## Who it is for
Growers of maize, soya and vegetables, and their contractors, who are short of hand weeders and want to spray less. We are a small farm-machinery firm and build to order. We need a laser weeding implement that hangs behind a tractor, finds weeds among the crop and kills them with light as it drives.

## Work
- Four beds a pass, spaced 1.0 to 1.3 m to suit the growers' drills
- A strip 0.8 m wide treated on each bed
- 500,000 weeds an hour at peak, at 1 to 4 km/h
- Crops up to 0.2 m tall pass unharmed
- One person respaces it with hand tools

## Tractor
- Category 2 hitch, ISO 730: pins 28 and 25.4 mm, lower span 825 mm, mast 610 mm
- Power take-off: 540 rpm, 35 mm, six splines; draw 20 kW at most
- Oil at up to 180 bar; 12 V lighting socket, ISO 1724
- Wheel track 2.2 m

## Limits
- 2,000 kg at most
- Parked: stands by itself, through a shed door 5.2 m wide and 3.0 m high
- Dust, rain, field jolts, 35 °C

## Safety
- No laser light when it stands still, is raised or is opened
- A stop button within reach on each side
- Guards and steps to ISO 4254-1

## Making and cost
- 20 a year; parts and labour under €90,000 each
- We weld frames and sheet metal. We can drill a finished frame but not mill it, and 20 a year won't pay for moulds or press dies.

**Design reasoning**

## How many beams, and how they reach the weeds

500,000 weeds an hour leave one beam 7 ms a weed. Sixteen beams have 16 × 3,600 / 500,000 = 0.115 s each. With 100 W of blue light that allows about 10 J a weed and time to move. Four stronger lasers would have 29 ms each, a quarter of it lost in moving, and one failure would blind a whole bed.

Two small mirrors steer each beam. A 10 degree mirror step in 7 ms needs about 2,900 degrees/s. On an inertia near 1.6 × 10⁻⁷ kg m² that takes 2 to 3 mNm, and the 22 mm galvanometer gives 30. Moving the lasers themselves would mean shifting over 2 kg for every weed.

The second mirror stands 882 mm above the soil. A mirror swing of 10.5 degrees turns the beam by 21, so each field is about 0.68 m long. At 4 km/h a weed stays in it for 0.6 s, enough for five shots. Beams alternate 100 mm left and right of the bed's middle, so four cover 2 × (100 + 902 × tan 21°) = 890 mm.

So each bed gets one module with four lasers, four aiming cameras and two that look ahead.

## Four modules round one power plant

Four modules in one row behind the frame would be simplest. But two modules of about 100 kg each would hang 1.38 m further back, which adds 200 × 9.81 × 1.38 / 0.61 = 4.4 kN to the top link's pull. I stagger them: the outer pair on a front bar, beside the frame, and the inner pair on a rear bar. Generator, chiller and cabinet take the middle.

## From 1.0 to 1.3 m, and into the shed

The bar ends, which carry the stop buttons, stand 0.4 m outside the beams. A fixed bar for 1.3 m beds would then be 2 × (1.95 + 0.45 + 0.4) = 5.6 m wide and miss the shed door. Folding wings would put hinge play into the aim. I use telescopic ends: 180 × 100 × 6 mm tube inside a 200 × 120 × 6 mm bar, running 150 mm in and 300 mm out.

Raw tubes vary and the frame can't be milled. So 13 acetal plugs a side screw in from outside until they just clear the inner tube.

Fully out, weight and twist press the plugs with about 17 kN in all. At a friction of 0.25 the slide needs some 4 kN. A 63/35 mm cylinder at 70 bar gives 15 kN of pull and over 21 kN of push. The inner modules need only 150 mm, rarely, so cylinders there would be wasted money. Slackened clamps and an M16 screw do it: about 2.4 kN to slide at the same friction, or some 7 Nm on the spanner.

## Power and heat

Lasers, chiller and electronics draw about 12 kW. From the tractor's 12 V system that is 1,000 A, so a generator is the only real choice. A 1:2.8 gearbox turns a four-pole machine of 16 kVA at 1,512 rpm. With losses the stub takes about 14 kW, or 250 Nm.

If a quarter of the lasers' input becomes light, they shed 4.8 kW; electronics add 4 × 330 W. A radiator can't cool below the air, and at 35 °C the diodes need that. So there is a chiller with 7 kW of cooling for 6.1 kW of heat. Each module's lasers and mirrors take 38 A at 48 V, which 16 mm² cable carries.

## Lifting it

At 2,000 kg, with the centre of mass an estimated 1.25 m behind the lower pins, the top link pulls 2,000 × 9.81 × 1.25 / 0.61 = 40 kN. I double static loads for jolts.

Mast plates of 15 mm S355 stand on the front bar, with struts down to a 100 × 100 × 8 mm hitch tube. Knee braces and the 4 mm deck, as a shear panel, carry the pull to the sills. Most loaded frame pieces are S355; deck, steps, guards and brackets are cheaper S235.

## Wheels in the tractor's tracks

Working height sets focus and aim, so two trailing wheels gauge it at the tractor's own 2.2 m track. In work each carries about 4.4 kN. With a trail of 0.94 m and a lever of 0.32 m at the adjusting link, the link holds 13 kN. A self-locking M24 turnbuckle does that and sets about 100 mm of height each way. Hubs run on 30207 taper roller bearings; the tyre is rated at 950 kg.

Unhitched, the machine rests on these wheels and two pinned legs.

## Keeping optics true in a field

Each module is a welded 2 mm aluminium box with a gasketed lid. Its optics stand on a 12 mm aluminium plate on six rubber mounts, so a twisted housing doesn't bend the beam path. Lasers and scanner blocks sit on dowels, one in a hole and one in a slot, so a changed one needs only a fine calibration. Light leaves through coated windows in the floor.

## Making the light stop

Stop buttons stand on both bar ends, on the cabinet and in the cab. They and the lid switches drop two contactors in series. The diode drivers also need a permit, which falls away below 0.3 km/h, 150 mm above working height, with the driver off his seat, the ladder gate open, the key out or a coolant flow lost. The key that frees the lasers also opens gate and cabinet.

## Cables and hoses

Each outer module's power, data, control and two coolant lines hang in a free loop of 1.1 m, clamped at both ends, with bends of at least 130 mm over the whole slide. A drag chain would pack with soil. One coolant loop a side serves two modules.

## Twenty a year without dies

Frame pieces are sawn tube and laser-cut plate, welded in a jig. Lug pairs are drilled in line after welding, which removes weld distortion from the pin fits. Housings are laser-cut and folded, so every panel must unfold flat, but for the shallow fields sunk in the skirts; the holes for the lid's nuts are drilled in the finished box. Milling and turning are kept mostly to pins, plugs, hubs, optics and the wheel arms' pivots. Lasers, galvanometers, cameras, generator, gearbox, cylinders and wheels are bought.

## Order of building, and service

Frame, stands, wheels, generator, bar ends, chiller, cabinet, modules, then side plates. Optics are built on the bench and lowered in as one unit. In service a lid comes off with 12 screws, the wear plugs are set from outside, and a ladder leads to the cabinet.

## Check against the brief

- **Four beds, 1.0 to 1.3 m:** met; module centres run from 500 to 650 mm and from 1,500 to 1,950 mm.
- **0.8 m strip:** met on the outer beds (0.89 m). Missed on the inner beds at wide spacing: at 1.3 m the strip reaches 1,050 mm from the centre line and the tyre begins at 995, so at least 55 mm is blanked. Question to the buyer: are 745 mm at most enough there?
- **500,000 weeds an hour at 1 to 4 km/h:** to be tested; it rests on 10 J being enough.
- **0.2 m crops:** met between the wheel lanes; 355 mm under the hitch plates, about 250 at the lowest wheel setting. Missed in the lanes, where the tyres run over whatever stands there. The scraper slopes 4 degrees up to its tail at the middle wheel setting. With the frame set high the tail is still about 255 mm up and the fork's end about 240: room for the tyre to flatten and sink. Sloping 4 degrees down, the tail would hang 490 × sin 8°, nearly 70 mm, lower, at about 190. Question to the buyer: can the lanes stay unsown?
- **Respacing by one person:** met; the outer pair runs from the cab, and a spanner does the inner: eight clamp bolts at 60 Nm and the screws at some 7.
- **Hitch, power take-off, oil and lighting sizes:** met; pins 28 and 25.4 mm, span 825, mast 610, six splines on 34.8 mm (nominal 35), cylinders rated at 180 bar and fed at 70, an ISO 1724 socket.
- **20 kW:** met, about 14.
- **2,000 kg:** to be weighed. My budget is 1,600 kg; with stands, ladder and braces it may come to about 1,800, plus curtains and guard rail, which must stay within the 200 kg left.
- **Parked size and standing:** met; 4.7 m wide with the ends in, 2.71 m high (about 2.81 when hitched with the wheels wound fully down), on wheels and legs. The estimated centre of mass lies 0.96 m behind the legs and 1.58 m ahead of the axles.
- **No light when still, raised or opened:** designed in; response times to be tested.
- **Stop on each side:** met, 1.4 m above the soil.
- **ISO 4254-1:** rises of 260 mm meet it, and so does the first rung, 408 mm up at the middle wheel setting. With the wheels wound fully down, it stands about 450 mm up when parked and 408 + 100, about 510, when hitched and level, under the limit of 550. Rises of 220 mm would put it 3 × 40 = 120 mm higher, at about 630. The treads miss it for want of a guard rail. The other guards are to be assessed.
- **Dust, rain, jolts, 35 °C:** to be tested; the chiller has only 0.9 kW in hand, less the pump's own heat, up to 0.55 kW. The sun's share must be worked out, and a larger compressor, condenser and expansion valve fitted if it takes the rest. Stresses in frame and welds at the doubled loads are still to be calculated.
- **€90,000:** not costed; quotes and our own hours have to be totalled. Bought units, stock tube, folded sheet and hand-set inner modules serve it.

No button stops the tractor's shaft, so each machine comes with a fully guarded drive shaft.

Two dangers must still go; on both, safety is missed. The space under the modules is open, so stray light needs a keep-out distance; opaque strip curtains must hang to the soil round the beams, soft enough for the crop, and the leaking light be measured to set that distance. Their frame has to be worked out: at the soil a module's beams cover 0.89 by about 1.5 m, more than its housing, and the frame must shift with the module and pass the gauge wheels. The treads, 1.19 m up, have no guard rail; they need one with a self-closing bar at the ladder. The cabinet door sweeps across the ladder's head and would strike it, so a door that clears both has to be worked out with the rail.

Still open: at 4.7 m the machine doesn't narrow to road width. Question to the buyer: must it travel on public roads? If so, it needs ends that fold and lock free of play; lengthwise on a trailer it would still be about 3.4 m wide.

Curtains, guard rail and the new door are not in the model that follows. All three, the light measurement and the buyer's three answers are due before release.

design.py (build123d, millimetres) builds the pieces and their assembly, and ends with product, the parts list, where each made piece names the folder of its shop programs. Part 1 of 6:

FILE: design.py
"""Tractor-mounted laser weeder: four modules, sixteen blue lasers, twenty-four cameras. X forward, Y left, Z up."""
import math
from collections import defaultdict

from build123d import *


# Tool bars
BAR_H, BAR_W, BAR_WALL, BAR_Z = 180, 100, 6, 1110
REAR_BAR_L, STAGGER, SPAN = 2330, 1380, 5000
FRONT_BAR_H, FRONT_BAR_W, FRONT_BAR_L = 200, 120, 2580
WING_L, WING_IN, WING_OUT = 2150, 150, 300  # telescopic end and its travel
CAP_T, CAP_INSET = 4, 4
PLUG_D, PLUG_PITCH, PLUG_TIP, PLUG_OUT, PLUG_PLAY = 30, 1.5, 24, 8, 0.1  # wear plugs, screwed in to suit each pair of tubes
PLUG_Y, PLUG_Z, PLUG_PAIR, WIPER_T = (700, 1230), 58, 60, 4
PLUG_PIN_D, PLUG_PIN_PITCH, PLUG_PIN_DEPTH = 4, 16, 6  # holes for a face spanner
CABLE_POST_D, CABLE_POST_L, CABLE_POST_Y = 16, 35, (-1000, 0, 1000)
BAR_TOP = BAR_Z + BAR_H / 2
FRONT_X = STAGGER + BAR_W / 2
RAM_Z, RAM_BASE_Y, RAM_EYE_Y = 1295, 560, 2110
RAM_BORE, RAM_ROD, RAM_TUBE, RAM_BARREL_L, RAM_ROOM, RAM_PISTON, RAM_SOCKET = 63, 35, 73, 795, (60, 740), 220, 90  # bore, room, piston and socket
LUG_T, LUG_GAP, LUG_BASE, LUG_R, LUG_HOLE, EYE_W = 10, 36, 100, 28, 20, 35
BORE_PLAY, PIN_FIT = 0.1, 0.04  # holes drilled in line after welding; pins f7
PIN_HEAD_H, EYE_AF, PIVOT_AF = 8, 27, 36  # hexagons, to hold the pins against their lock nuts
ANCHOR_FLANGE_T, ANCHOR_SCREW_AT, ANCHOR_TIP = 6, 20, 3
BOARD_W, BOARD_H, BOARD_T, BOARD_Y, BOARD_Z, BOARD_CUT = 230, 340, 2, 2385, 1275, 50
BOARD_POST, POST_WALL, BOARD_POST_L, BOARD_SCREWS = 30, 3, 330, (60, 220)

# Centre frame
TUBE, TUBE_WALL, FRAME_Y, SILL_Z = 100, 4, 575, 430
HEAVY_WALL, GUSSET_T = 6, 10  # posts and top rails carry the lifted machine
SILL_X, POST_X = (200, 1900), (250, 1320)
TOP_CROSS_X, LOW_CROSS_X = (500, 950), (250, 620, 1120)
HITCH_X, HITCH_WALL = 1700, 8  # far enough back for the drive shaft to hang 46 degrees down
KNEE, KNEE_WALL, KNEE_LEAN, KNEE_RISE = 80, 5, 40, 400
RAIL_Z, RAIL_L = BAR_TOP - TUBE / 2, FRONT_X - FRONT_BAR_W / 2 - BAR_W
POST_L, CROSS_L = RAIL_Z - SILL_Z - TUBE, 2 * FRAME_Y - TUBE
DECK_X, DECK_W, DECK_T = (465, FRONT_X - FRONT_BAR_W / 2), 1220, 4
DECK_EARTH = (600, -100)
SIDE_T, SIDE_H, SIDE_SCREWS, VENT_X, VENT_ROWS = 2, 700, (-260, 0, 260), 640, (60, 90, 120, 190, 220, 250, 280)
HARNESS_HOLE, HARNESS_X, HARNESS_Z = 40, 890, 1030  # grommet for the fixed leads
STEP_L, STEP_W, STEP_H, STEP_T, STEP_X = 335, 450, 45, 4, (350, 700)
DIMPLE_D, DIMPLE_H, DIMPLE_PITCH, DIMPLE_COUNT, STEP_DRAIN = 12, 3, 60, (5, 7), 12  # raised grip pattern, with drain holes between
LADDER_X, LADDER_T, LADDER_W, LADDER_INSET, RUNG_PITCH, RUNGS = (490, 840), 6, 70, 12, 260, 3  # ISO 4254-1: first rung under 550, rises under 300
RUNG_W, RUNG_H, RUNG_T, RUNG_L = 60, 25, 3, LADDER_X[1] - LADDER_X[0] - LADDER_T
GATE_H, GATE_Z, GATE_T, GATE_HINGES, GATE_LOCK, GATE_SWITCH_Z = 760, 752, 2, 560, (36, 798), 1090  # shuts the ladder; its lock from the rear rail, and up
CAM_SLOT = (8, 60, 10)  # in the rear rail: width, height, and from the edge
STAND, STAND_WALL, STAND_L, STAND_DROP, STAND_FOOT, STAND_FOOT_T = 50, 4, 550, 365, 150, 10  # parking stands
SOCKET, SOCKET_WALL, SOCKET_L, STAND_PIN, STAND_PIN_AT, STAND_HOLE = 60, 3, 160, 16, 135, 16.5
GROUND_ARM_L, GROUND_ARM_W, GROUND_ARM_T, GROUND_AT, GROUND_Z, GROUND_D, GROUND_L = 190, 60, 6, 160, 900, 30, 90  # ground sensors
BED_L, BED_W, BED_T, BED_Y, FOOT_PITCH = 600, 70, 20, 195, 280
GEN_X, GEN_H, GEN_D, GEN_L, GEN_FOOT_T = 870, 180, 350, 600, 15
GEAR_CENTRES, GEAR_RATIO, GEAR_CASE_L, GEAR_PCD = 133, 2.8, 170, 300
PTO_D, PTO_ROOT, PTO_L = 34.8, 28, 76  # ISO 500 type 1, six splines
PTO_GROOVE_D, PTO_GROOVE_R, PTO_GROOVE_AT = 29.4, 6.8, 38  # ISO 500 locking groove
SPIGOT_D, SPIGOT_BORE, SPIGOT_L = 250, 200, 4  # IEC 60072 flange FF300
GUARD_W, GUARD_H, GUARD_L, GUARD_T, GUARD_TOP, GUARD_SCREWS = 200, 150, 250, 2, 100, (-35, 35)  # ISO 4254-1
GUARD_LOW, GUARD_SLOPE = 25, 23  # its floor, below the seam
HITCH_T, HITCH_SPAN, HITCH_GAP, HITCH_REACH, HITCH_PIN = 20, 825, 65, 290, 28  # ISO 730 category 2
MAST_T, MAST_H, MAST_GAP, MAST_X, MAST_PIN = 15, 610, 52, 1920, 25.4  # ISO 730 category 2
STRUT, STRUT_WALL, STRUT_LEAN, STRUT_RISE = 60, 5, 30, 500
PIN_PLAY, LINCH_HOLE, LINCH_AT, LINCH_END = 0.4, 10.5, 9, 16

# Gauge wheels
TRACK, TYRE_D, TYRE_W, RIM_D, RIM_W = 2200, 670, 210, 381, 152
ARM_L, ARM_ANGLE, PIVOT_X = 1020, 23, 100
ARM_W, ARM_H, ARM_WALL, ARM_TUBE = 80, 100, 6, (-575, 55)
PIVOT_Z = TYRE_D / 2 + ARM_L * math.sin(math.radians(ARM_ANGLE))
LEG_L, CHEEK_T, CHEEK_R = 190, 12, 65
BOSS_D, BOSS_PLAY, BOSS_L, BUSH_D, BUSH_L, BUSH_FLANGE, PIVOT_D = 54, 0.2, 95, 34, 26, 2, 30
FORK_T, FORK_R, FORK_H, FORK_GAP, FORK_TAIL, FORK_KNEE, FORK_NOSE = 12, 20, 130, 290, 110, 345, 600
SCRAPER_T, SCRAPER_H, SCRAPER_BACK, SCRAPER_W, SCRAPER_SKEW, SCRAPER_TILT, SCRAPER_BOLT = 8, 115, 410, 330, 14, -4, 80  # it slopes up to its tail, clear of the crop
SEAT_T, SEAT_H, SEAT_X, SEAT_PLAY = 12, 110, (-18, 96), 0.5  # inside the fork, behind its two bolt heads
LINK_LUG_H, LINK_TOP_Z, LINK_FOOT, LINK_THREAD, LINK_PITCH, LINK_BARREL_L, LINK_BARREL_D = 60, 1085, 400, 24, 3, 280, 42
LINK_TURNS, LINK_SHANK = 6, 152
LINK_LUG_TOE = BAR_TOP - 2 * BAR_WALL - LINK_TOP_Z  # the lug's foot runs on to the rear bar's upper corner
HUB_D, HUB_L, HUB_FLANGE_D, HUB_FLANGE, HUB_BORE, BEARING_AT = 88, 140, 180, (5, 20), 62, 38
WHEEL_PCD, WHEEL_BOLTS, WHEEL_PITCH, WHEEL_BORE = 139.7, 6, 1.5, 108  # trailer wheel 6 x 139.7, centred by M12 bolts in 60 degree seats
HUB_COLLAR, CUP_FIT = (92, -5), 0.04  # diameter and inner face of the flange's shoulder; interference of the bearing cups
BEARING_D, BEARING_OD, BEARING_T, SEAL_D, SEAL_W = 35, 72, 18.25, 50, 8  # taper roller bearing 30207
AXLE_FIT, AXLE_THREAD, AXLE_END_D, AXLE_TAP_L, SPACER_L, SPACER_BORE = 0.02, (68, 90), 30, 38, 18, 35.1
DISC_T, BORING_STOCK = 5, 0.6
POLE_BOSS, POLE_SCREW_AT = 8, 11

# Modules: own origin under the middle of the front face
MODULE_L, MODULE_W, MODULE_H, MODULE_Z, MODULE_PITCH = 1300, 460, 520, 790, 1100
SHIFT_IN, SHIFT_OUT = 50, 100  # inner modules
SKIN, FLANGE, LID_GAP, LID_LIP, LID_PLAY = 2, 24, 4, 16, 3  # the lid is drawn down onto its nuts, which set the gap
WALL_H = MODULE_H - SKIN - LID_GAP
GASKET_T = 6  # foam of lids and door, before it is squeezed by a third
LID_EDGE, LID_PITCH = 14, 290
RIVET_HOLE, RIVET_HEAD, RIVET_L = 9.1, 12, 17  # drilled after welding, through a jig with the lid's pattern
LID_END_SCREWS = [(-LID_EDGE, 0), (LID_EDGE - MODULE_L, 0)]
LID_SIDE_SCREWS = [(k * LID_PITCH - MODULE_L / 2, s * (MODULE_W / 2 - LID_EDGE)) for k in range(-2, 3) for s in (-1, 1)]
LID_SCREWS = LID_SIDE_SCREWS + LID_END_SCREWS
HANDLE_X, HANDLE_SPAN, HANDLE_H, HANDLE_D, HANDLE_R, HANDLE_TAP = (-150, 150 - MODULE_L), 270, 50, 12, 20, 13
DISPLAY_X, DISPLAY_L, DISPLAY_W, DISPLAY_T = -720, 200, 290, 14
SKIRT_INSET, SKIRT_H, SKIRT_LIP, FOOT, FOOT_WALL, FOOT_L = 15, 110, 16, 70, 3, 165
SKIRT_L, SKIRT_W = MODULE_L - 2 * (SKIRT_INSET + FOOT), MODULE_W - 2 * (SKIRT_INSET + FOOT)
FIELD_H, FIELD_DEPTH, FIELD_R, SIDE_FIELD_L, SIDE_FIELD_PITCH, END_FIELD_L = 44, 5, 5, 430, 620, 200  # sunk fields in the skirts
LAMP_Y, LAMP_W, LAMP_H, LAMP_PITCH = 72, 140, 72, 90
STRIP_Y, STRIP_W, STRIP_L, STRIP_Z, STRIP_PITCH = -189, 38, 490, 253, 400
RING_PITCH, LED_RING_PITCH = 36, 44  # a screw on each side of every lead's O-ring
STRIP_SCREWS = [(s * pitch / 2, 0) for pitch in (STRIP_PITCH, RING_PITCH) for s in (-1, 1)]
DISPLAY_SCREWS = [(a * 80, b * 125) for a in (-1, 1) for b in (-1, 1)] + [(0, s * RING_PITCH / 2) for s in (-1, 1)]
CLAMP_Y, CLAMP_W, CLAMP_T, CLAMP_L, PAD_PITCH = 150, 50, 20, 260, 120
SLEEVE_D, SLEEVE_WALL, SLEEVE_L = 22, 2.5, BAR_W - 1  # on the upper bolts; the slackened module slides on them
CLAMP_PITCH, CLAMP_Z = BAR_H + SLEEVE_D, BAR_Z - MODULE_Z  # the lower bolts pass 3 under the bar
JACK_OUT, JACK_L, JACK_Y, JACK_PLAY, JACK_HOLE, NUT_LUG_T, NUT_LUG_IN = 50, 200, 851, 0.4, 16.5, 15, 6  # M16 screw that shifts an inner module
SHIFT_SENSOR_Y, SHIFT_ROD_D, SHIFT_ROD_L, SHIFT_ROD_OFF, SHIFT_ROD_TAP = 205, 6, 235, 12, 10  # reads an inner module's place
GLAND_Z, GLAND_Y, WATER_Y, BREATHER = 465, (-45, 0, 38), (-95, 95), (0, 120)  # power, data and control glands
PORT_X, PORT_PITCH = -270, 48  # an outer module's five lines leave its inboard wall
PORT_LANES = {"near hose": 2, "far hose": 1, "control": 0, "power": -1, "data": -2}
HOSE_D = 14
LINE_D = {"near hose": HOSE_D, "far hose": HOSE_D, "control": 13, "power": 20, "data": 8}
LINE_CLAMP, LINE_CLAMP_PITCH, LINE_CUT = (280, 56, 16), 258, (232, 44)  # at both ends of their loop
BRACKET_L, BRACKET_H, BRACKET_OUT, BRACKET_T = 304, 68, 60, 3
BULKHEAD_T, BULKHEAD_W, BULKHEAD_Z = 6, 400, (8, 440)
WEB_T, WEB_L, WEB_TAIL = 3, 1242, 50
BEARER_X, BEARER_W, BEARER_T, MOUNT_Y, MOUNT_H = (-1225, -700, -100), 50, 6, 120, 30
PLATE_X, PLATE_W, PLATE_T = (-1245, -80), 380, 12
PLATE_Z = SKIN + BEARER_T + MOUNT_H + PLATE_T
CHANNEL_X, SCANNER_AT = (-1080, -840, -560, -320), (-20, 100)
LOOK_X, LOOK_Y = -175, 100  # detection cameras
LED_X, LED_L, LED_W, LED_PITCH = (-960, -440), 440, 30, 380
PILLAR_X, PILLAR_Y, PILLAR_H, PILLAR_AF = (-720, -120), 160, 170, 12
TRAY_SPAN, TRAY_W, TRAY_T, TRAY_LIP = (-440, 320), 360, 4, 24
LID_SWITCH = (160, 415, 44)  # across, height, screw pitch
LID_SWITCH_BODY, SWITCH_GAP, LID_KEY, KEY_PITCH, KEY_STUD_L = (30, (-20, 85), 45), 4, (14, 30, 42), 46, 12  # the key hangs beside the switch, never over it
LID_KEY_X = -SKIN - BULKHEAD_T - LID_SWITCH_BODY[2] - SWITCH_GAP - LID_KEY[0] / 2
COOLER_PORTS, COOLER_TAIL = [(-25, 40), (25, 110)], 30  # across and height of inlet and outlet
PCB_L, PCB_W, PCB_T, PCB_AT, PCB_LIFT = 120, 90, 1.6, (190, 85), 10
PCB_PLUGS = {name: (20 * (k % 5) - 40, 36 * (1 if k < 5 else -1)) for k, name in enumerate(("supply", "front LED", "rear LED", "strip", "fan", "safety", "lid", "drivers", "computer"))}
PCB_HOLES = [(a * (PCB_L / 2 - 5), b * (PCB_W / 2 - 5)) for a in (-1, 1) for b in (-1, 1)]

# One laser channel: own origin on the optical plate under the second mirror
BEAM_H, MIRROR_GAP, MIRROR_SWING = 42, 20, 10.5
GALVO_D, GALVO_NOSE, GALVO_L = 22, 25, 57
MIRROR_W, MIRROR_T, MIRROR_ROOT, FIRST_MIRROR_L, SECOND_MIRROR_L = 16, 1.5, 3, 18, 38
BLOCK_X, BLOCK_Y, BLOCK_H, BLOCK_WALL, BLOCK_STEP, SLIT = (-44, 28), (-26, 50), 80, 20, 4, 1.5
BLOCK_SCREWS, BLOCK_DOWELS, CLAMP_OFF, CLAMP_TAP = [(-37, 41), (-19, 41)], [(-5, 43), (20, 43)], 19, 39
DOWEL_D, DOWEL_SLIP, DOWEL_IN, DOWEL_L = 8, 8.02, 10, (20, 35)  # pressed into the optical plate; scanner block and laser slip over them
DOWEL_SLOT, DOWEL_CLEAR = 9, 8.4  # each has a hole for one dowel and a slot for the other; the cold plate clears both
DOWEL_SEAT = DOWEL_L[0] - DOWEL_IN + 1  # depth in the scanner block
PEG_D, PEG_FIT, PEG_L, GALVO_PEG, LEAD_IN = 3, 0.03, 4, 15, 0.5  # pegs clock galvanometers and cameras
PEG_CLEAR = 3.3  # a camera's first peg locates it; the second clocks it within 0.2 degrees, which calibration takes out
CAMERA_PEGS, LASER_DOWELS = [(-18, -16), (18, 16)], [(-50, 0), (50, 0)]
LASER_AT, COLD_W, COLD_L, COLD_T = (-MIRROR_GAP, -160), 120, 150, 20
LASER_SCREWS = [(a * 50, b * 62) for a in (-1, 1) for b in (-1, 1)]
LASER_FLANGE, LASER_NOSE = 6, 12
WATERWAY, WATERWAY_Y, WATERWAY_X = 11.8, 35, -25
G14, G14_PITCH, PORT_L = 13.157, 1.337, 14  # pipe thread G1/4
BARREL_D, BARREL_L, BARREL_BORE, BARREL_THREAD, BARREL_TAIL, LENS_D, LENS_SEAT = 28, 36, 16, 24, 9, 20, 6
APERTURE, WINDOW, GLASS, WINDOW_FRAME = (60, 72), (96, 116), (110, 130), (134, 154)  # an 8 mm beam passes at both mirrors' full swing
FRAME_T, GLASS_T, SEAL_T, SEAL_GAP = 10, 3, 3, 2
RECESS, RECESS_R, RECESS_DEPTH = [side + 0.4 for side in GLASS], 7, GLASS_T + SEAL_GAP
WINDOW_SCREWS = [(a * 59, b * 69) for a in (-1, 1) for b in (-1, 1)]
AIM_AT, SERVO_AT, LENS_HOLE, PORTHOLE = (100, 35), (95, -52), 36, 44

# Bought units on two screwed ears: length, width, height of the case
EAR, EAR_T, FOOT_T = 12, 3, 6
UNIT = {"Camera": (44, 40, 45), "Mirror driver": (60, 56, 30), "Diode driver": (110, 70, 35), "Computer": (200, 140, 60), "Network switch": (140, 80, 30),
        "Converter": (120, 95, 45), "Fuse block": (110, 45, 40), "Control block": (110, 40, 35), "Air cooler": (250, 70, 140), "Stop box": (70, 68, 55),
        "Main switch": (160, 130, 100), "Key box": (70, 68, 55), "Shift sensor": (200, 40, 36),
        "Laser supply": (324, 107, 85), "Controller": (220, 150, 55), "Junction box": (320, 130, 70), "Valve block": (130, 80, 60), "Cab box": (240, 70, 35), "Chiller control": (200, 90, 220), "Evaporator": (80, 115, 310)}
ON_TRAY = [*[("Diode driver", x, -80, 90) for x in (-240, -155, -70, 15)], ("Converter", 125, -80, 90), ("Fuse block", 225, -80, 90), ("Control block", 285, -80, 90),
           ("Computer", -170, 80, 0), ("Network switch", 40, 85, 0), ("Air cooler", -385, 0, 90)]

# Chiller: own origin under its middle
DECK_MOUNT_D, DECK_MOUNT_H, DECK_STUD = 75, 50, 37
CHILLER_AT, CHILLER_L, CHILLER_W, CHILLER_H, CHILLER_T, RETURN = (1005, -250), 750, 700, 1020, 1.5, 40
CHILLER_FEET = [(a * 320, b * 240) for a in (-1, 1) for b in (-1, 1)]
SKID_H, SKID_W, SKID_TOP, FLOOR_T, BAND_H = 120, 80, 50, 6, 130
TOE = 40  # the corner posts splay into feet
PANEL_L, PANEL_Z, PANEL_SCREWS = 736, (160, 885), [(a * 354, z) for a in (-1, 1) for z in (190, 520, 855)]
GRILLE_L, GRILLE_H, GRILLE_Z, GRILLE_LAP, MESH, MESH_PITCH, MESH_COUNT = 640, 630, 535, 14, 14, 20, (31, 30)
FAN_D, FAN_RING, FAN_H, FAN_SCREWS = 500, 560, 125, [(a * 215, b * 215) for a in (-1, 1) for b in (-1, 1)]
ROOF_L, ROOF_W, ROOF_LIP, ROOF_POST_L, ROOF_POST_D, ROOF_POST_TAP = 820, 730, 36, 240, 20, 18
ROOF_BEVEL, ROOF_SLOPE = 50, 35
ROOF_POSTS = [(a * 310, b * 275) for a in (-1, 1) for b in (-1, 1)]
PORT_Y, PORT_Z, GAUGE_Y, LEVEL_AT, LEVEL_PITCH, LIFT_HOLE, LIFT_Z = (240, 160, -150, -240), 765, -50, (-298, 640), 100, 24, 955
CHILLER_GLAND, CHILLER_SIGNAL, DRAIN = (-150, 255), (-92, 310), (90, 190)  # the tank is filled and drained by hand pump through the low coupling
CHILLER_SPARE = (-280, 250)  # a blanked entry
LEVEL_TAILS, CHILLER_EARTH = (-28, 28), (-225, -20)
COMPRESSOR_MOUNT, SUCTION, DISCHARGE, SUCTION_RETURN, LOOP_TOP = (40, 30, 8, 20), (125, 0, 335), (-115, 0, 420), (0, -115, 335), 560  # rubber feet and the ends of two hose loops
HATCH_W, HATCH_H, HATCH_Z, HATCH_LAP = 540, 640, 540, 24
HATCH_SCREWS = [(a * (HATCH_W + HATCH_LAP) / 2, b * HATCH_H / 2) for a in (-1, 1) for b in (-1, 0, 1)]
TANK_L, TANK_W, TANK_H, PUMP_OUTLET, WATER_INLET, VALVE_INLET = 250, 280, 600, (100, 0, 195), (0, 35, 310), (0, -35, 310)
G34, G34_PITCH, MANIFOLD_PORTS, MANIFOLD_H, VALVE_H = 26.441, 1.814, (-35, 0, 35), 60, 70  # pipe thread G3/4
CASE_SCREWS, FAN_GLAND = [(y, 60) for y in (-200, 200)], (320, -130)
IN_CHILLER = {"Condenser": ((0, -305), [(a * 270, y) for a in (-1, 1) for y in (45, 110)]), "Compressor": ((30, -112), [(a * 95, b * 95) for a in (-1, 1) for b in (-1, 1)]),
              "Pump": ((-190, 200), [(0, -70), (0, 70)]), "Tank": ((160, 170), [(a * 145, b * 80) for a in (-1, 1) for b in (-1, 1)]), "Evaporator": ((250, -112), [(-46, 0), (46, 0)]),
              "Chiller control": ((-210, -130), [(-106, 0), (106, 0)])}  # place and screws

# Cabinet: own origin under the middle of its shell
CABINET_AT, CABINET_L, CABINET_W, CABINET_H, CABINET_T, CABINET_LIP = (940, 410), 800, 370, 1250, 2, 45
CABINET_FEET = [(a * 330, y) for a in (-1, 1) for y in (-260, 90)]  # the inner pair stands out on the foot bars
DOOR_L, DOOR_H, DOOR_D, DOOR_GAP, DOOR_SWING, HINGE_Z, LOCK_X = 760, 1110, 24, 4, 90, (280, 1080), -322
DOOR_Z, CABINET_SILL, GRAB_AT = 680, 150, (-250, 690)  # the door's middle; it swings over the outer module's handles
HANDHOLD_AT = (160, 520)  # on the rear wall, beside the treads
LOCK_Z, LATCH_GRIP = {"lower": 300, "upper": 950}, DOOR_GAP + DOOR_D + CABINET_T
DOOR_STOP_Y, DOOR_STOP_H, DOOR_STOP_T, MAGNET_D, MAGNET_H, MAGNET_STUD = 820, 210, 12, 32, 7, 8
FOOT_BAR_W, FOOT_BAR_T, FOOT_BAR_Y, DOOR_EARTH, PLATE_EARTH = 60, 12, (-290, 180), (300, 500), (-315, -150)
EARTH_LOOP_X, EARTH_LOOP_Y, EARTH_LOOP_DROP = 310, (40, -50), 210  # the door's earth lead hangs in a loop, which the opening door takes up
HOOD_W, HOOD_H, HOOD_D, HOOD_AT = 210, 155, 85, (25, 865)
VENT_AT, VENT_IN_AT, VENT_CUT, VENT_FACE, VENT_PITCH = (85, 1120), (0, 200), 125, (150, 175), 152
HARNESS_AT, BEACON_AT, BEACON_PITCH, STOP_AT = [(-40, 230), (-128, 230)], (-270, 15), 60, (-200, 380)  # stop button
BEACON_H, BEACON_CAP_H, ROOF_PLUGS = (45, 110), 40, [(350, s * 100) for s in (-1, 1)]  # base and lens; blanked spare entries
BACKPLATE_L, BACKPLATE_H, BACKPLATE_D = 700, 1100, 29
RIB, RIB_WALL, RIB_Y = 25, 2, (-490, -285, -80, 35, 185, 335, 500)  # from wall to wall behind it, one on each side of every rail
ON_BACKPLATE = [*[("Laser supply", Pos(122 * k - 230, -285) * Rot(0, 0, 90)) for k in range(4)], ("Controller", Pos(0, 430))]
RAIL_LEN, RAIL_H, RAIL_T, RAIL_PITCH, RAIL_SCREWS = 600, 15, 1.5, 95, 7  # EN 60715 top hat 35 x 15
RAIL_UNIT = {"Main breaker": (90, 85, 68), "Branch breaker": (54, 85, 68), "Contactor": (55, 85, 88), "Terminal row": (160, 60, 40), "Signal terminals": (90, 60, 40), "Control fuses": (50, 60, 50),
             "Control supply": (110, 125, 118), "Buffer": (150, 125, 118), "Safety relay": (68, 100, 108), "Supply monitor": (45, 85, 88), "Speed monitor": (45, 100, 108), "End clamp": (10, 50, 30)}
RAILS = [(-40, -270, ["End clamp", "Main breaker", "Supply monitor", "End clamp", "Contactor", "Contactor", "End clamp", *["Branch breaker"] * 4, "End clamp"]),  # height, start, and the units side by side
         (110, -230, ["End clamp", "Branch breaker", "End clamp", "Control supply", "End clamp", "Branch breaker", "Terminal row", "Signal terminals", "End clamp"]),
         (260, -260, ["End clamp", "Safety relay", "Speed monitor", "Control fuses", "End clamp", "Buffer", "End clamp"])]
ON_RAILS = [(name, start + sum(RAIL_UNIT[n][0] for n in row[:k]) + RAIL_UNIT[name][0] / 2, y) for y, start, row in RAILS for k, name in enumerate(row)]
JUNCTION_X, JUNCTION_Y, CAB_BOX_Y = 790, 330, 1000  # junction boxes
MAIN_SWITCH_Y, KEY_BOX_Y, SWITCH_GLANDS = 950, 1135, (76, 32, 35)  # on the front bar, reached from the ground; the glands' pitch, height and length
HINGE_OUT, HINGE_ARM, KNUCKLE_D, KNUCKLE_L, HINGE_PIN_D, HINGE_PLAY = 14, 16, 16, 20, 8, 0.4

EDGE_BREAK = 0.3  # cut and punched metal is brushed on both faces before it is folded, welded or coated; the breaks are not drawn

# Standard parts: head or outside size, height
CAP_HEAD = {3: (5.5, 3), 4: (7, 4), 5: (8.5, 5), 8: (13, 8)}
BONDED_SEAL = {4: (8.6, 1), 6: (11, 1), 8: (14, 1)}
BUTTON_HEAD = {4: (7.6, 2.2), 5: (9.5, 2.75), 6: (10.5, 3.3), 8: (14, 4.4)}
HEX_HEAD = {12: (18, 7.5), 16: (24, 10)}
LOCK_NUT = {4: (7, 3.2, 5), 6: (10, 5.2, 7), 8: (13, 6.8, 9.2), 12: (18, 10.8, 14.4), 16: (24, 14.8, 19.6), 20: (30, 18, 24)}
WASHER = {16: (17, 30, 3), 20: (21, 37, 3)}
PITCH = {3: 0.5, 4: 0.7, 5: 0.8, 6: 1, 8: 1.25, 10: 1.5, 12: 1.75, 16: 2, 20: 2.5}
CLEAR = {3: 3.4, 4: 4.5, 5: 5.5, 6: 6.6, 8: 9, 10: 11, 12: 13.5, 16: 17.5}
CLINCH_NUT = {4: (7.9, 2)}
CLINCH_HOLE, PILOT, STUD_L = {4: 5.4, 5: 6.4}, 3.7, 16
GLAND = {20: (25, 27, 13), 32: (36, 35, 21), 40: (50, 46, 32), 63: (68, 55, 45)}  # spanner, height, largest cable

S355, S235, DC01, C45, CRMO, SHEET_AL, BAR_AL = "structural steel S355", "mild steel S235", "steel DC01", "steel C45", "alloy steel 42CrMo4", "aluminium 5052-H32", "aluminium 6061-T6"
POM = "acetal (POM)"
X, Y, Z = Vector(1, 0, 0), Vector(0, 1, 0), Vector(0, 0, 1)
CUT, SIDES = Mode.SUBTRACT, (1, -1)
ON_BASE = (Align.CENTER, Align.CENTER, Align.MIN)


def sin(angle):
    return math.sin(math.radians(angle))


def cos(angle):
    return math.cos(math.radians(angle))


def tan(angle):
    return math.tan(math.radians(angle))


def facing(at, way, across=None):
    """A place whose z points along way."""
    return Plane(origin=at, z_dir=way, x_dir=across).location


def circle_of(diameter, count, start=0):
    return [(diameter / 2 * cos(start + 360 * k / count), diameter / 2 * sin(start + 360 * k / count)) for k in range(count)]


def seen_from(place, points):
    """Points of a smaller unit, in the plan of what carries it."""
    return [tuple(round(v, 6) for v in tuple((place * Pos(*p)).position)[:2]) for p in points]


def ears(name):
    reach = (UNIT[name][0] + EAR) / 2
    return [(-reach, 0), (reach, 0)]


def pair(pitch):
    return [(s * pitch / 2, 0) for s in SIDES]


def grid(pitch, across, along):
    return [(pitch * (a - (across - 1) / 2), pitch * (b - (along - 1) / 2)) for a in range(across) for b in range(along)]


CHANNELS = [Pos(x, 0) * Rot(0, 0, 180 * k) * Pos(*SCANNER_AT) for k, x in enumerate(CHANNEL_X)]
CAMERAS = [c * Pos(*AIM_AT) * Rot(0, 0, 90) for c in CHANNELS] + [Pos(LOOK_X, s * LOOK_Y) * Rot(0, 0, 90) for s in SIDES]
SERVOS = [c * Pos(*SERVO_AT) * Rot(0, 0, 90) for c in CHANNELS]
MOUNTS = [(x, s * MOUNT_Y) for x in BEARER_X for s in SIDES]
PILLARS = [(x, s * PILLAR_Y) for x in PILLAR_X for s in SIDES]
TRAY_X = sum(PILLAR_X) / 2
TRAY_UNITS = [(name, Pos(x, y) * Rot(0, 0, turn)) for name, x, y, turn in ON_TRAY]
DECK_FEET = [*seen_from(Pos(*CHILLER_AT), CHILLER_FEET), *seen_from(Pos(*CABINET_AT), CABINET_FEET)]


# Features and sketches that many pieces share

def block(x, y, z, mode=Mode.ADD):
    """A box between two values on each axis; a single number is a centred size."""
    spans = [v if isinstance(v, tuple) else (-v / 2, v / 2) for v in (x, y, z)]
    with Locations(tuple(sum(s) / 2 for s in spans)):
        Box(*(abs(s[1] - s[0]) for s in spans), mode=mode)


def pegs(d, points, way, length, mode=Mode.ADD):
    with Locations(*[facing(p, way) for p in points]):
        Cylinder(d / 2, length, align=ON_BASE, mode=mode)


def holes(d, points, way, depth):
    pegs(d, points, way, depth, CUT)


def drilled(d, points, way, depth):
    """Blind holes that end in the drill's point."""
    holes(d, points, way, depth)
    with Locations(*[facing(Vector(p) + way * depth, way) for p in points]):
        Cone(d / 2, 0, d / 2 / tan(59), align=ON_BASE, mode=CUT)


def tapped(d, points, way, depth):
    """Blind threads, drilled three pitches deeper."""
    holes(d, points, way, depth)
    drilled(d - PITCH[d], points, way, depth + 3 * PITCH[d])


def reamed(d, points, way, depth):
    """Blind fits, drilled 1 deeper."""
    holes(d, points, way, depth)
    drilled(round(d - 0.2, 1), points, way, depth + 1)


def at_height(points, z):
    return [(x, y, z) for x, y in points]


def outline(corners, plane=Plane.XY):
    """A polygon; a third number rounds that corner."""
    points = [c[:2] for c in corners]
    clockwise = sum(a[0] * b[1] - a[1] * b[0] for a, b in zip(points, points[1:] + points[:1])) < 0
    with BuildSketch(plane) as sketch:
        Polygon(*(points[::-1] if clockwise else points), align=None)
        for x, y, radius in (c for c in corners if len(c) == 3):
            fillet(sketch.vertices().sort_by_distance((x, y, 0))[0], radius)
    return sketch.sketch


def rounded(length, width, radius, plane=Plane.XY, at=((0, 0),)):
    with BuildSketch(plane) as sketch:
        with Locations(*at):
            RectangleRounded(length, width, radius)
    return sketch.sketch


def dowel_slot(at):
    """It points along x at the other dowel, and so takes up the error in their distance."""
    with BuildSketch() as sketch:
        with Locations(at):
            SlotOverall(DOWEL_SLOT, DOWEL_SLIP)
    return sketch.sketch


def hollow(width, height, wall, plane=Plane.XY):
    """A cold-formed hollow section to EN 10219."""
    with BuildSketch(plane) as sketch:
        RectangleRounded(width, height, 2 * wall)
        RectangleRounded(width - 2 * wall, height - 2 * wall, wall, mode=CUT)
    return sketch.sketch


def hexagon(across, z=0):
    with BuildSketch(Plane.XY.offset(z)) as sketch:
        RegularPolygon(across / 2, 6, major_radius=False)
    return sketch.sketch


def folded(points, t, plane=Plane.XY, radius=None):
    """The section of a folded sheet: the points run along one face, and the metal lies to their left."""
    radius, face = radius or t, [Vector(*p) for p in points]
    left = [Z.cross((b - a).normalized()) for a, b in zip(face, face[1:])]
    near, far = [], []
    for p, a, b in zip(face, [left[0], *left], [*left, left[-1]]):
        q, turn = p + (a + b) * (t / (1 + a.dot(b))), a.cross(b).Z
        radii = ((), ()) if abs(turn) < 1e-9 else ((radius + t,), (radius,)) if turn > 0 else ((radius,), (radius + t,))
        near.append((p.X, p.Y, *radii[0]))
        far.append((q.X, q.Y, *radii[1]))
    return outline(near + far[::-1], plane)


def channel(width, leg, t, plane=Plane.XY):
    """A U with its back on the plane's x axis."""
    return folded([(-width / 2, leg), (-width / 2, 0), (width / 2, 0), (width / 2, leg)], t, plane)


def pan(length, width, depth, t):
    """Four flanges folded up from z = 0, with relieved corners that close to a weld gap."""
    extrude(channel(length, depth, t, Plane.XZ), width / 2 - 2 * t, both=True)
    extrude(channel(width, depth, t, Plane.YZ), length / 2 - 2 * t, both=True)
    for s in SIDES:
        block((s * length / 2, s * (length / 2 - t)), width - 2 * t - 0.4, (3 * t, depth))
        block(length - 2 * t - 0.4, (s * width / 2, s * (width / 2 - t)), (3 * t, depth))


def turned(profile, mode=Mode.ADD):
    """Revolves (radius, z) corners about z."""
    revolve(outline(profile, Plane.XZ), Axis.Z, mode=mode)


def emboss(top, plane, height, t):
    """A form with walls at 45 degrees; the plane is the sheet's face on the side to which it rises."""
    form = extrude(plane.offset(height) * top, -height, taper=-45, mode=Mode.PRIVATE)
    add(form)
    add(form.translate(plane.z_dir * -t), mode=CUT)


# Frame: MIG welded in a jig

def make_rear_bar():
    with BuildPart() as part:
        extrude(hollow(BAR_W, BAR_H, BAR_WALL, Plane.XZ), REAR_BAR_L / 2, both=True)
        holes(8, [(0, 0, -BAR_H / 2)], Z, BAR_WALL)  # drain
        holes(4, [(BAR_W / 2, s * SHIFT_SENSOR_Y + y, -s * SHIFT_ROD_OFF) for s in SIDES for y, _ in ears("Shift sensor")], -X, BAR_WALL)
    return part.part


# Two rings of wear plugs carry each bar end, with a second plug under the mouth: about 2.6 kN on the hardest pressed, at rest
PLUG_SEATS = [(Z, [(0, y, FRONT_BAR_H / 2) for y in PLUG_Y]), (-Z, [(0, y, -FRONT_BAR_H / 2) for y in (*PLUG_Y, PLUG_Y[1] - PLUG_PAIR)]),
              *[(X * s, [(s * FRONT_BAR_W / 2, y, e * PLUG_Z) for y in PLUG_Y for e in SIDES]) for s in SIDES]]


def make_front_bar():
    with BuildPart() as part:
        extrude(hollow(FRONT_BAR_W, FRONT_BAR_H, BAR_WALL, Plane.XZ), FRONT_BAR_L / 2, both=True)
        for way, seats in PLUG_SEATS:
            holes(PLUG_D, [(x, s * y, z) for x, y, z in seats for s in SIDES], -way, BAR_WALL)
        holes(4, [(x, y, FRONT_BAR_H / 2) for x, y in BAR_UNIT_SCREWS], -Z, BAR_WALL)
        for name, middle, screw in (("Main switch", MAIN_SWITCH_Y, 6), ("Key box", KEY_BOX_Y, 4)):
            holes(screw, [(FRONT_BAR_W / 2, middle + y, 0) for y, _ in ears(name)], -X, BAR_WALL)
    return part.part


BAR_UNITS = {"Valve block": Rot(0, 0, 90), "Cab box": Pos(0, CAB_BOX_Y) * Rot(0, 0, 90)}
BAR_UNIT_SCREWS = [p for name, place in BAR_UNITS.items() for p in seen_from(place, ears(name))]


def make_bar_end():
    """The telescopic end; y runs outward from its tail."""
    with BuildPart() as part:
        extrude(hollow(BAR_W, BAR_H, BAR_WALL, Plane.XZ), WING_L, dir=Y)
    return part.part


def cap_outline(width, height, wall):
    return rounded(width - 2 * min(CAP_INSET, wall / 2), height - 2 * min(CAP_INSET, wall / 2), 1.5 * wall)


def make_bar_cap():
    with BuildPart() as part:
        extrude(cap_outline(BAR_W, BAR_H, BAR_WALL), CAP_T)
    return part.part


def make_sill_cap():
    with BuildPart() as part:
        extrude(cap_outline(TUBE, TUBE, TUBE_WALL), CAP_T)
    return part.part


def make_arm_cap():
    with BuildPart() as part:
        extrude(cap_outline(ARM_W, ARM_H, ARM_WALL), CAP_T)
        holes(6, [(0, 0, 0)], Z, CAP_T)  # vent
    return part.part


PLUG_IN = (FRONT_BAR_W - BAR_W) / 2 - PLUG_PLAY
PLUG_NOSE = [(PLUG_TIP / 2 - 1, -PLUG_IN), (PLUG_TIP / 2, 1 - PLUG_IN), (PLUG_TIP / 2, 2 - PLUG_IN), (PLUG_D / 2 - 1, 2 - PLUG_IN), (PLUG_D / 2, 3 - PLUG_IN)]


def make_wear_plug():
    """Own origin on the front bar's outer face. It is set, locked and changed from outside."""
    with BuildPart() as part:
        turned([(0, -PLUG_IN), *PLUG_NOSE, (PLUG_D / 2, PLUG_OUT), (0, PLUG_OUT)])
        drilled(PLUG_PIN_D, at_height(pair(PLUG_PIN_PITCH), PLUG_OUT), -Z, PLUG_PIN_DEPTH)
    return part.part


def make_wiper():
    """Keeps soil out of the front bar's mouth."""
    with BuildPart() as part:
        extrude(rounded(FRONT_BAR_W, FRONT_BAR_H, 2 * BAR_WALL), WIPER_T)
        extrude(rounded(BAR_W, BAR_H, 2 * BAR_WALL), WIPER_T, mode=CUT)
    return part.part


def make_cable_post():
    with BuildPart() as part:
        pegs(CABLE_POST_D, [(0, 0, 0)], Z, CABLE_POST_L)
    return part.part


def make_top_rail():
    with BuildPart() as part:
        extrude(hollow(TUBE, TUBE, HEAVY_WALL, Plane.YZ), RAIL_L)
        holes(8, [(RAIL_L / 2, 0, -TUBE / 2)], Z, HEAVY_WALL)  # drain
    return part.part


def make_rail_gusset():
    """Under the top rail, from the rear bar to the post."""
    with BuildPart() as part:
        block((0, POST_X[0] - TUBE / 2 - BAR_W), (TUBE + 2 * BAR_WALL - BAR_H, 0), (0, GUSSET_T))
    return part.part


DOOR_OPEN_X = CABINET_AT[0] + DOOR_L / 2 + HINGE_ARM + DOOR_GAP + DOOR_D - HINGE_OUT
MAGNET_SEAT = (DOOR_OPEN_X + MAGNET_H - FRONT_X, DOOR_STOP_H, DOOR_STOP_T / 2)


def door_stop_blank():
    nose, heel, top = MAGNET_SEAT[0], 2 * BAR_WALL - FRONT_BAR_W / 2, DOOR_STOP_H + 20
    with BuildPart() as part:
        extrude(outline([(heel, 0), (heel + 35, 0), (heel + 4, 60, 30), (heel + 4, top, 8), (nose, top, 3), (nose, 50, 30)]), DOOR_STOP_T)
    return part.part


def make_door_stop():
    """Own origin on the front bar's top face; the magnet on its nose holds the open door with about 50 Nm."""
    with BuildPart() as part:
        add(door_stop_blank())
        tapped(5, [MAGNET_SEAT], X, MAGNET_STUD + 2)
    return part.part


def make_sill():
    length = SILL_X[1] - SILL_X[0]
    with BuildPart() as part:
        extrude(hollow(TUBE, TUBE, TUBE_WALL, Plane.YZ), length)
        holes(8, [(length / 2, 0, -TUBE / 2)], Z, TUBE_WALL)  # drain
    return part.part


def make_post():
    with BuildPart() as part:
        extrude(hollow(TUBE, TUBE, HEAVY_WALL), POST_L / 2, both=True)
        holes(6, [(0, TUBE / 2, z) for z in SIDE_SCREWS], -Y, HEAVY_WALL)
    return part.part


def make_cross_tube():
    with BuildPart() as part:
        extrude(hollow(TUBE, TUBE, TUBE_WALL, Plane.XZ), CROSS_L / 2, both=True)
        holes(8, [(0, 0, -TUBE / 2)], Z, TUBE_WALL)  # drain
    return part.part


def make_hitch_tube():
    with BuildPart() as part:
        extrude(hollow(TUBE, TUBE, HITCH_WALL, Plane.XZ), CROSS_L / 2, both=True)
        holes(8, [(0, 0, -TUBE / 2)], Z, HITCH_WALL)
    return part.part


JUNCTIONS = [Pos(JUNCTION_X, s * JUNCTION_Y) * Rot(0, 0, 90) for s in SIDES]


def make_deck():
    with BuildPart() as part:
        extrude(rounded(DECK_X[1] - DECK_X[0], DECK_W, 10, at=[(sum(DECK_X) / 2, 0)]), DECK_T)
        holes(CLEAR[12], at_height(DECK_FEET, 0), Z, DECK_T)
        holes(6, [(*DECK_EARTH, 0)], Z, DECK_T)
        holes(4, at_height([p for j in JUNCTIONS for p in seen_from(j, ears("Junction box"))], 0), Z, DECK_T)
    return part.part


LINES_X = STAGGER - CLAMP_T + PORT_X


def make_side_plate():
    """Guards the alternator; its origin lies half way up the rear post."""
    span, lines, height = POST_X[1] - POST_X[0], LINES_X - POST_X[0], HARNESS_Z - (SILL_Z + RAIL_Z) / 2
    with BuildPart() as part:
        extrude(rounded(span + TUBE, SIDE_H, 10, at=[(span / 2, 0)]), SIDE_T)
        holes(CLEAR[6], [(x, y, 0) for x in (0, span) for y in SIDE_SCREWS], Z, SIDE_T)
        extrude(rounded(130, 11, 5, at=[(VENT_X - POST_X[0], y) for y in VENT_ROWS]), SIDE_T, mode=CUT)
        holes(HARNESS_HOLE, [(HARNESS_X - POST_X[0], height, 0)], Z, SIDE_T)
        extrude(rounded(*LINE_CUT, 5, at=[(lines, height)]), SIDE_T, mode=CUT)
        holes(CLEAR[6], [(lines + x, height, 0) for x, _ in pair(LINE_CLAMP_PITCH)], Z, SIDE_T)
    return part.part


DIMPLES, STEP_DRAINS = grid(DIMPLE_PITCH, *DIMPLE_COUNT), grid(DIMPLE_PITCH, *[n - 1 for n in DIMPLE_COUNT])


def step_blank():
    with BuildPart() as part:
        pan(STEP_L, STEP_W, STEP_H, STEP_T)
        holes(STEP_DRAIN, at_height(STEP_DRAINS, 0), Z, STEP_T)
    return part.part


def make_service_step():
    """Upside down, about its middle."""
    with BuildPart() as part:
        add(step_blank())
        for z, mode in ((0, Mode.ADD), (STEP_T, CUT)):
            with Locations(*[facing(p, -Z) for p in at_height(DIMPLES, z)]):
                Cone(DIMPLE_D / 2 + DIMPLE_H, DIMPLE_D / 2, DIMPLE_H, align=ON_BASE, mode=mode)
    return part.part


TREAD_Z, LADDER_Y = BAR_TOP - 2 * HEAVY_WALL, FRAME_Y + TUBE / 2 + STEP_W - LADDER_INSET
RUNG_Z = [TREAD_Z - RUNG_PITCH * k for k in range(RUNGS, 0, -1)]
GATE_X = (LADDER_X[0] - LADDER_T / 2, LADDER_X[1] - HINGE_ARM)
GATE_SWITCH_Y = LADDER_Y - GATE_T - LID_SWITCH_BODY[1][1]
GATE_KEY_X = LADDER_X[0] + LADDER_T / 2 + LID_SWITCH_BODY[2] + SWITCH_GAP + LID_KEY[0] / 2


def ladder_rail_features():
    """Own origin under the tread's outer edge; its head is a rib under the tread."""
    foot, rib = RUNG_Z[0] - RUNG_H - 25 - TREAD_Z + STEP_T, 2 * LADDER_INSET - STEP_W
    extrude(outline([(0, 0), (0, foot, 10), (-LADDER_W, foot, 10), (-LADDER_W, -170, 60), (rib, -35, 10), (rib, 0)]), LADDER_T)

def make_ladder_rail():
    """Carries the gate's hinges."""
    with BuildPart() as part:
        ladder_rail_features()
    return part.part


def make_latch_rail():
    """The other rail, with the slot for the gate's cam and the holes for its switch."""
    (width, height, inset), top = CAM_SLOT, TREAD_Z - STEP_T
    with BuildPart() as part:
        ladder_rail_features()
        extrude(rounded(width, height, 2, at=[(-inset, GATE_LOCK[1] - top)]), LADDER_T, mode=CUT)
        holes(4, [(GATE_SWITCH_Y - LADDER_Y, GATE_SWITCH_Z + z - top, 0) for z, _ in pair(LID_SWITCH[2])], Z, LADDER_T)
    return part.part


def make_gate_stop():
    """Own origin on the hinge line."""
    rail, face = LADDER_T / 2, DOOR_D - HINGE_OUT
    with BuildPart() as part:
        extrude(outline([(rail, -60), (20, -60, 10), (40, -20, 20), (40, 55, 10), (face, 55, 3), (face, -8), (rail, -HINGE_OUT - 2)]), LADDER_T)
    return part.part


def make_ladder_gate():
    """Its outer face is z = 0, and y runs up. Shut, it leaves no rung to stand on; open, it stops the cylinders."""
    middle = sum(GATE_X) / 2
    with BuildPart() as part:
        pan(GATE_X[1] - GATE_X[0], GATE_H, DOOR_D, GATE_T)
        holes(22.3, [(LADDER_X[0] + GATE_LOCK[0] - middle, GATE_LOCK[1] - GATE_Z, 0)], Z, GATE_T)
        holes(4, [(GATE_KEY_X - middle, GATE_SWITCH_Z + z - GATE_Z, 0) for z, _ in pair(KEY_PITCH)], Z, GATE_T)
    return part.part


def make_rung():
    """Its tread is y = 0, pierced for grip and to shed mud."""
    with BuildPart() as part:
        extrude(channel(RUNG_W, RUNG_H, RUNG_T), RUNG_L / 2, both=True)
        holes(20, [(0, 0, 40 * k) for k in range(-3, 4)], Y, RUNG_T)
    return part.part


STAND_STOP = SOCKET_L + STAND_DROP + CAP_HEAD[8][0] / 2


def make_stand_socket():
    with BuildPart() as part:
        extrude(hollow(SOCKET, SOCKET, SOCKET_WALL), SOCKET_L)
        holes(STAND_HOLE, [(-SOCKET / 2, 0, STAND_PIN_AT)], X, SOCKET)
    return part.part


def make_stand_leg():
    """Pinned up for work and down for parking, with 5.2 kN on it; a screw's head keeps it from falling out."""
    with BuildPart() as part:
        extrude(hollow(STAND, STAND, STAND_WALL), STAND_L)
        holes(STAND_HOLE, [(-STAND / 2, 0, STAND_PIN_AT + z) for z in (0, STAND_DROP)], X, STAND)
        holes(8, [(0, STAND / 2, STAND_STOP)], -Y, STAND_WALL)
    return part.part


def make_stand_foot():
    with BuildPart() as part:
        extrude(rounded(STAND_FOOT, STAND_FOOT, 20), STAND_FOOT_T)
        holes(10, [(0, 0, 0)], Z, STAND_FOOT_T)  # drain
    return part.part


def make_sensor_arm():
    """Holds a ground sensor over the tractor's bare track."""
    half = GROUND_ARM_W / 2
    with BuildPart() as part:
        extrude(outline([(0, -half), (GROUND_ARM_L, -half, 20), (GROUND_ARM_L, half, 20), (0, half)]), GROUND_ARM_T)
        holes(GROUND_D + 0.5, [(GROUND_AT, 0, 0)], Z, GROUND_ARM_T)
    return part.part


def make_bed_bar():
    """Carries the alternator."""
    with BuildPart() as part:
        block(BED_L, BED_W, (0, BED_T))
        holes(12, [(s * FOOT_PITCH / 2, 0, 0) for s in SIDES], Z, BED_T)
    return part.part


def make_hitch_plate():
    """Its jaw straddles the hitch tube."""
    half, back = TUBE / 2 + 25, TUBE / 2 - 2 * HITCH_WALL
    with BuildPart() as part:
        extrude(outline([(-back, -half, 10), (half, -half, 60), (HITCH_REACH + 45, -42, 35), (HITCH_REACH + 45, 42, 35), (half, half, 60), (-back, half, 10)]), HITCH_T)
        extrude(rounded(2 * TUBE, TUBE + 0.4, 2 * HITCH_WALL, at=[(-TUBE / 2, 0)]), HITCH_T, mode=CUT)
        holes(HITCH_PIN + PIN_PLAY, [(HITCH_REACH, 0, 0)], Z, HITCH_T)
    return part.part


def make_mast_plate():
    """Own origin on the front bar's front face, half way up."""
    reach, pin = MAST_X - FRONT_X - FRONT_BAR_W / 2, SILL_Z + MAST_H - BAR_Z
    root, strut = FRONT_BAR_H / 2 - 2 * BAR_WALL, reach + HITCH_X - MAST_X
    with BuildPart() as part:
        extrude(outline([(0, root), (0, -root), (strut - STRUT, -205, 30), (strut + STRUT, -205, 30), (reach + 50, pin - 45, 40), (reach + 50, pin + 45, 40)]), MAST_T)
        holes(MAST_PIN + PIN_PLAY, [(reach, pin, 0)], Z, MAST_T)
    return part.part


def mitred(size, wall, lean, rise):
    """Along z from its foot, mitred to a level face below and an upright one above."""
    length = rise / cos(lean)
    with BuildPart() as part:
        extrude(hollow(size, size, wall, Plane.XY.offset(-size)), length + 2 * size)
        split(bisect_by=Plane((0, 0, 0), z_dir=(0, sin(lean), cos(lean))))
        split(bisect_by=Plane((0, 0, length), z_dir=(0, cos(lean), -sin(lean))))
        holes(6, [(size / 2, 0, size)], -X, wall)  # vent
    return part.part


def make_mast_strut():
    """From the hitch tube to the mast."""
    return mitred(STRUT, STRUT_WALL, STRUT_LEAN, STRUT_RISE)


def make_knee_brace():
    """From the sill to the front post."""
    return mitred(KNEE, KNEE_WALL, KNEE_LEAN, KNEE_RISE)


def hitch_pin_profile(d, grip):
    length = grip + LINCH_AT + LINCH_END
    return [(0, -length), (d / 2 - 2, -length), (d / 2, 4 - length), (d / 2, 0), (20, 0), (20, 9), (19, 10), (0, 10)]


LOWER_GRIP, UPPER_GRIP = HITCH_GAP + 2 * HITCH_T, MAST_GAP + 2 * MAST_T


def make_lower_hitch_pin():
    with BuildPart() as part:
        turned(hitch_pin_profile(HITCH_PIN, LOWER_GRIP))
        holes(LINCH_HOLE, [(-HITCH_PIN, 0, -LOWER_GRIP - LINCH_AT)], X, 2 * HITCH_PIN)
    return part.part


def make_upper_hitch_pin():
    with BuildPart() as part:
        turned(hitch_pin_profile(MAST_PIN, UPPER_GRIP))
        holes(LINCH_HOLE, [(-MAST_PIN, 0, -UPPER_GRIP - LINCH_AT)], X, 2 * MAST_PIN)
    return part.part


def make_shaft_guard():
    """Top and sides round the power take-off stub. It reaches 175 past the locking groove, and so laps the drive shaft's own guard by more than 50."""
    with BuildPart() as part:
        extrude(channel(GUARD_W, GUARD_H, GUARD_T), GUARD_L)
        holes(CLEAR[6], [(-GUARD_W / 2, GUARD_TOP + y, 15) for y in GUARD_SCREWS], X, GUARD_W)
    return part.part


def make_guard_floor():
    """Closes the guard from below; it falls away along z, so that the drive shaft can hang down and soil runs out."""
    length, bend = round(GUARD_L / cos(GUARD_SLOPE)) - GUARD_T, 3 * GUARD_T
    seam = [(GUARD_LOW * cos(GUARD_SLOPE) + along * sin(GUARD_SLOPE), along * cos(GUARD_SLOPE) - GUARD_LOW * sin(GUARD_SLOPE)) for along in (0, GUARD_L)]
    with BuildPart() as part:
        extrude(channel(GUARD_W, GUARD_H, GUARD_T), GUARD_L + GUARD_H, both=True)
        extrude(outline([(0, length), (0, 0), (bend, 0), *seam, (bend, length)], Plane.YZ), GUARD_W, both=True, mode=Mode.INTERSECT)
    return part.part


def lug(height, hole=LUG_HOLE + BORE_PLAY, t=LUG_T, toe=LUG_BASE / 2):
    leans = lug_lean(height, LUG_BASE / 2), lug_lean(height, toe)
    with BuildPart() as part:
        with BuildSketch():
            Polygon((-toe, 0), (LUG_BASE / 2, 0), *[(s * LUG_R * cos(lean), height + LUG_R * sin(lean)) for s, lean in zip(SIDES, leans)], align=None)
            with Locations((0, height)):
                Circle(LUG_R)
                Circle(hole / 2, mode=CUT)
        extrude(amount=t)
    return part.part


def lug_lean(height, foot):
    """The lean of a flank that runs from the foot onto the eye's rim."""
    return math.degrees(math.atan2(foot, height) - math.asin(LUG_R / math.hypot(foot, height)))


def make_link_lug():
    """Its long toe lies in line with the link's thrust, on the rear bar and on the arm."""
    return lug(LINK_LUG_H, toe=LINK_LUG_TOE)


def make_anchor_lug():
    """Tapped for the screw that keeps the anchor pin."""
    height = RAM_Z - BAR_Z - FRONT_BAR_H / 2
    with BuildPart() as part:
        add(lug(height))
        holes(6, [(0, height - ANCHOR_SCREW_AT, 0)], Z, LUG_T)
    return part.part


def make_rod_lug():
    return lug(RAM_Z - BAR_TOP)


def make_screw_lug():
    """On the rear bar; it takes the shift screw's thrust."""
    return lug(JACK_OUT, JACK_HOLE)


def make_nut_lug():
    """On an inner module's outer strap, tapped for the shift screw."""
    return lug(JACK_OUT - CLAMP_T, 16, NUT_LUG_T)


def shoulder_pin_profile(d, grip, head, thread, length):
    """Head, shank, washer seat, relief and threaded end; the nut clamps the pin in its fork, and the shoulder keeps the fork from closing."""
    end, root = -grip - length, thread / 2 - 0.7 * PITCH[thread]
    return [(0, end), (root, end), (thread / 2, end + thread / 2 - root), (thread / 2, -grip - 7), (root, -grip - 7), (root, -grip - 3), (thread / 2, -grip - 3), (thread / 2, -grip),
            (d / 2 - 0.5, -grip), (d / 2, 0.5 - grip), (d / 2, 0), (head / 2, 0), (head / 2, PIN_HEAD_H - 1), (head / 2 - 1, PIN_HEAD_H), (0, PIN_HEAD_H)]


EYE_GRIP, PIVOT_GRIP = LUG_GAP + 2 * LUG_T, TUBE + 2 * CHEEK_T
EYE_PIN = (LUG_HOLE - PIN_FIT, EYE_GRIP, 30, 16, 28)
PIVOT_PIN = (PIVOT_D - PIN_FIT, PIVOT_GRIP, 40, 20, 33)


def hexagon_pin(sizes, across):
    with BuildPart() as part:
        turned(shoulder_pin_profile(*sizes))
        extrude(hexagon(across, PIN_HEAD_H), -part.part.bounding_box().size.Z, mode=Mode.INTERSECT)
    return part.part


def make_eye_pin():
    return hexagon_pin(EYE_PIN, EYE_AF)


def make_pivot_pin():
    return hexagon_pin(PIVOT_PIN, PIVOT_AF)


def anchor_pin_profile():
    r, end = (LUG_HOLE - PIN_FIT) / 2, -LUG_GAP - 2 * LUG_T - ANCHOR_TIP
    return [(0, end), (r - 1.5, end), (r, end + 2.5), (r, 0), (LUG_R, 0), (LUG_R, ANCHOR_FLANGE_T - 1), (LUG_R - 1, ANCHOR_FLANGE_T), (0, ANCHOR_FLANGE_T)]


def make_anchor_pin():
    """Goes in and comes out from the front, clear of chiller and cabinet; a screw through its flange keeps it."""
    with BuildPart() as part:
        turned(anchor_pin_profile())
        holes(CLEAR[6], [(ANCHOR_SCREW_AT, 0, 0)], Z, ANCHOR_FLANGE_T)
    return part.part


STOP_BOX_Z = BOARD_Z + sum(BOARD_SCREWS) / 2


def make_warning_post():
    with BuildPart() as part:
        extrude(hollow(BOARD_POST, BOARD_POST, POST_WALL), BOARD_POST_L)
        holes(CLEAR[6], [(-BOARD_POST / 2, 0, BOARD_Z - BAR_TOP + z) for z in BOARD_SCREWS], X, BOARD_POST)
        holes(4, [(BOARD_POST / 2, 0, STOP_BOX_Z - BAR_TOP + z) for z, _ in ears("Stop box")], -X, POST_WALL)
        holes(5, [(BOARD_POST / 2, 0, 15)], -X, POST_WALL)  # drain
    return part.part


def make_warning_board():
    w, cut = BOARD_W / 2, BOARD_CUT
    with BuildPart() as part:
        extrude(outline([(cut - w, 0, 20), (w - cut, 0, 20), (w, cut, 20), (w, BOARD_H, 25), (-w, BOARD_H, 25), (-w, cut, 20)]), BOARD_T)
        holes(CLEAR[6], [(0, z, 0) for z in BOARD_SCREWS], Z, BOARD_T)
    return part.part


# Gauge wheels

def make_leg():
    with BuildPart() as part:
        extrude(hollow(TUBE, TUBE, TUBE_WALL), -LEG_L)
    return part.part


def make_leg_cap():
    """Keeps the leg square when the wheel is pushed sideways."""
    with BuildPart() as part:
        extrude(cap_outline(TUBE, TUBE, TUBE_WALL), CAP_T)
        holes(8, [(0, 0, 0)], Z, CAP_T)  # drain
    return part.part


def make_leg_cheek():
    """Own origin at the pivot."""
    top = BAR_Z - BAR_H / 2 - PIVOT_Z
    back, front = 2 * TUBE_WALL - PIVOT_X, TUBE - 2 * TUBE_WALL - PIVOT_X
    with BuildPart() as part:
        extrude(outline([(back, top), (back, 20, 60), (-40, -CHEEK_R, 50), (CHEEK_R, -CHEEK_R, 55), (CHEEK_R, 60, 120), (front, top)]), CHEEK_T)
        holes(PIVOT_D + BORE_PLAY, [(0, 0, 0)], Z, CHEEK_T)
    return part.part


def make_arm_tube():
    with BuildPart() as part:
        extrude(hollow(ARM_W, ARM_H, ARM_WALL, Plane.YZ.offset(ARM_TUBE[0])), ARM_TUBE[1] - ARM_TUBE[0])
        holes(BOSS_D + BOSS_PLAY, [(0, -ARM_W / 2, 0)], Y, ARM_W)
    return part.part


def make_pivot_boss():
    r, bore, half = BOSS_D / 2, BUSH_D / 2, BOSS_L / 2
    with BuildPart() as part:
        turned([(bore + 0.5, -half), (r - 1, -half), (r, 1 - half), (r, half - 1), (r - 1, half), (bore + 0.5, half), (bore, half - 0.5), (bore, 0.5 - half)])
    return part.part
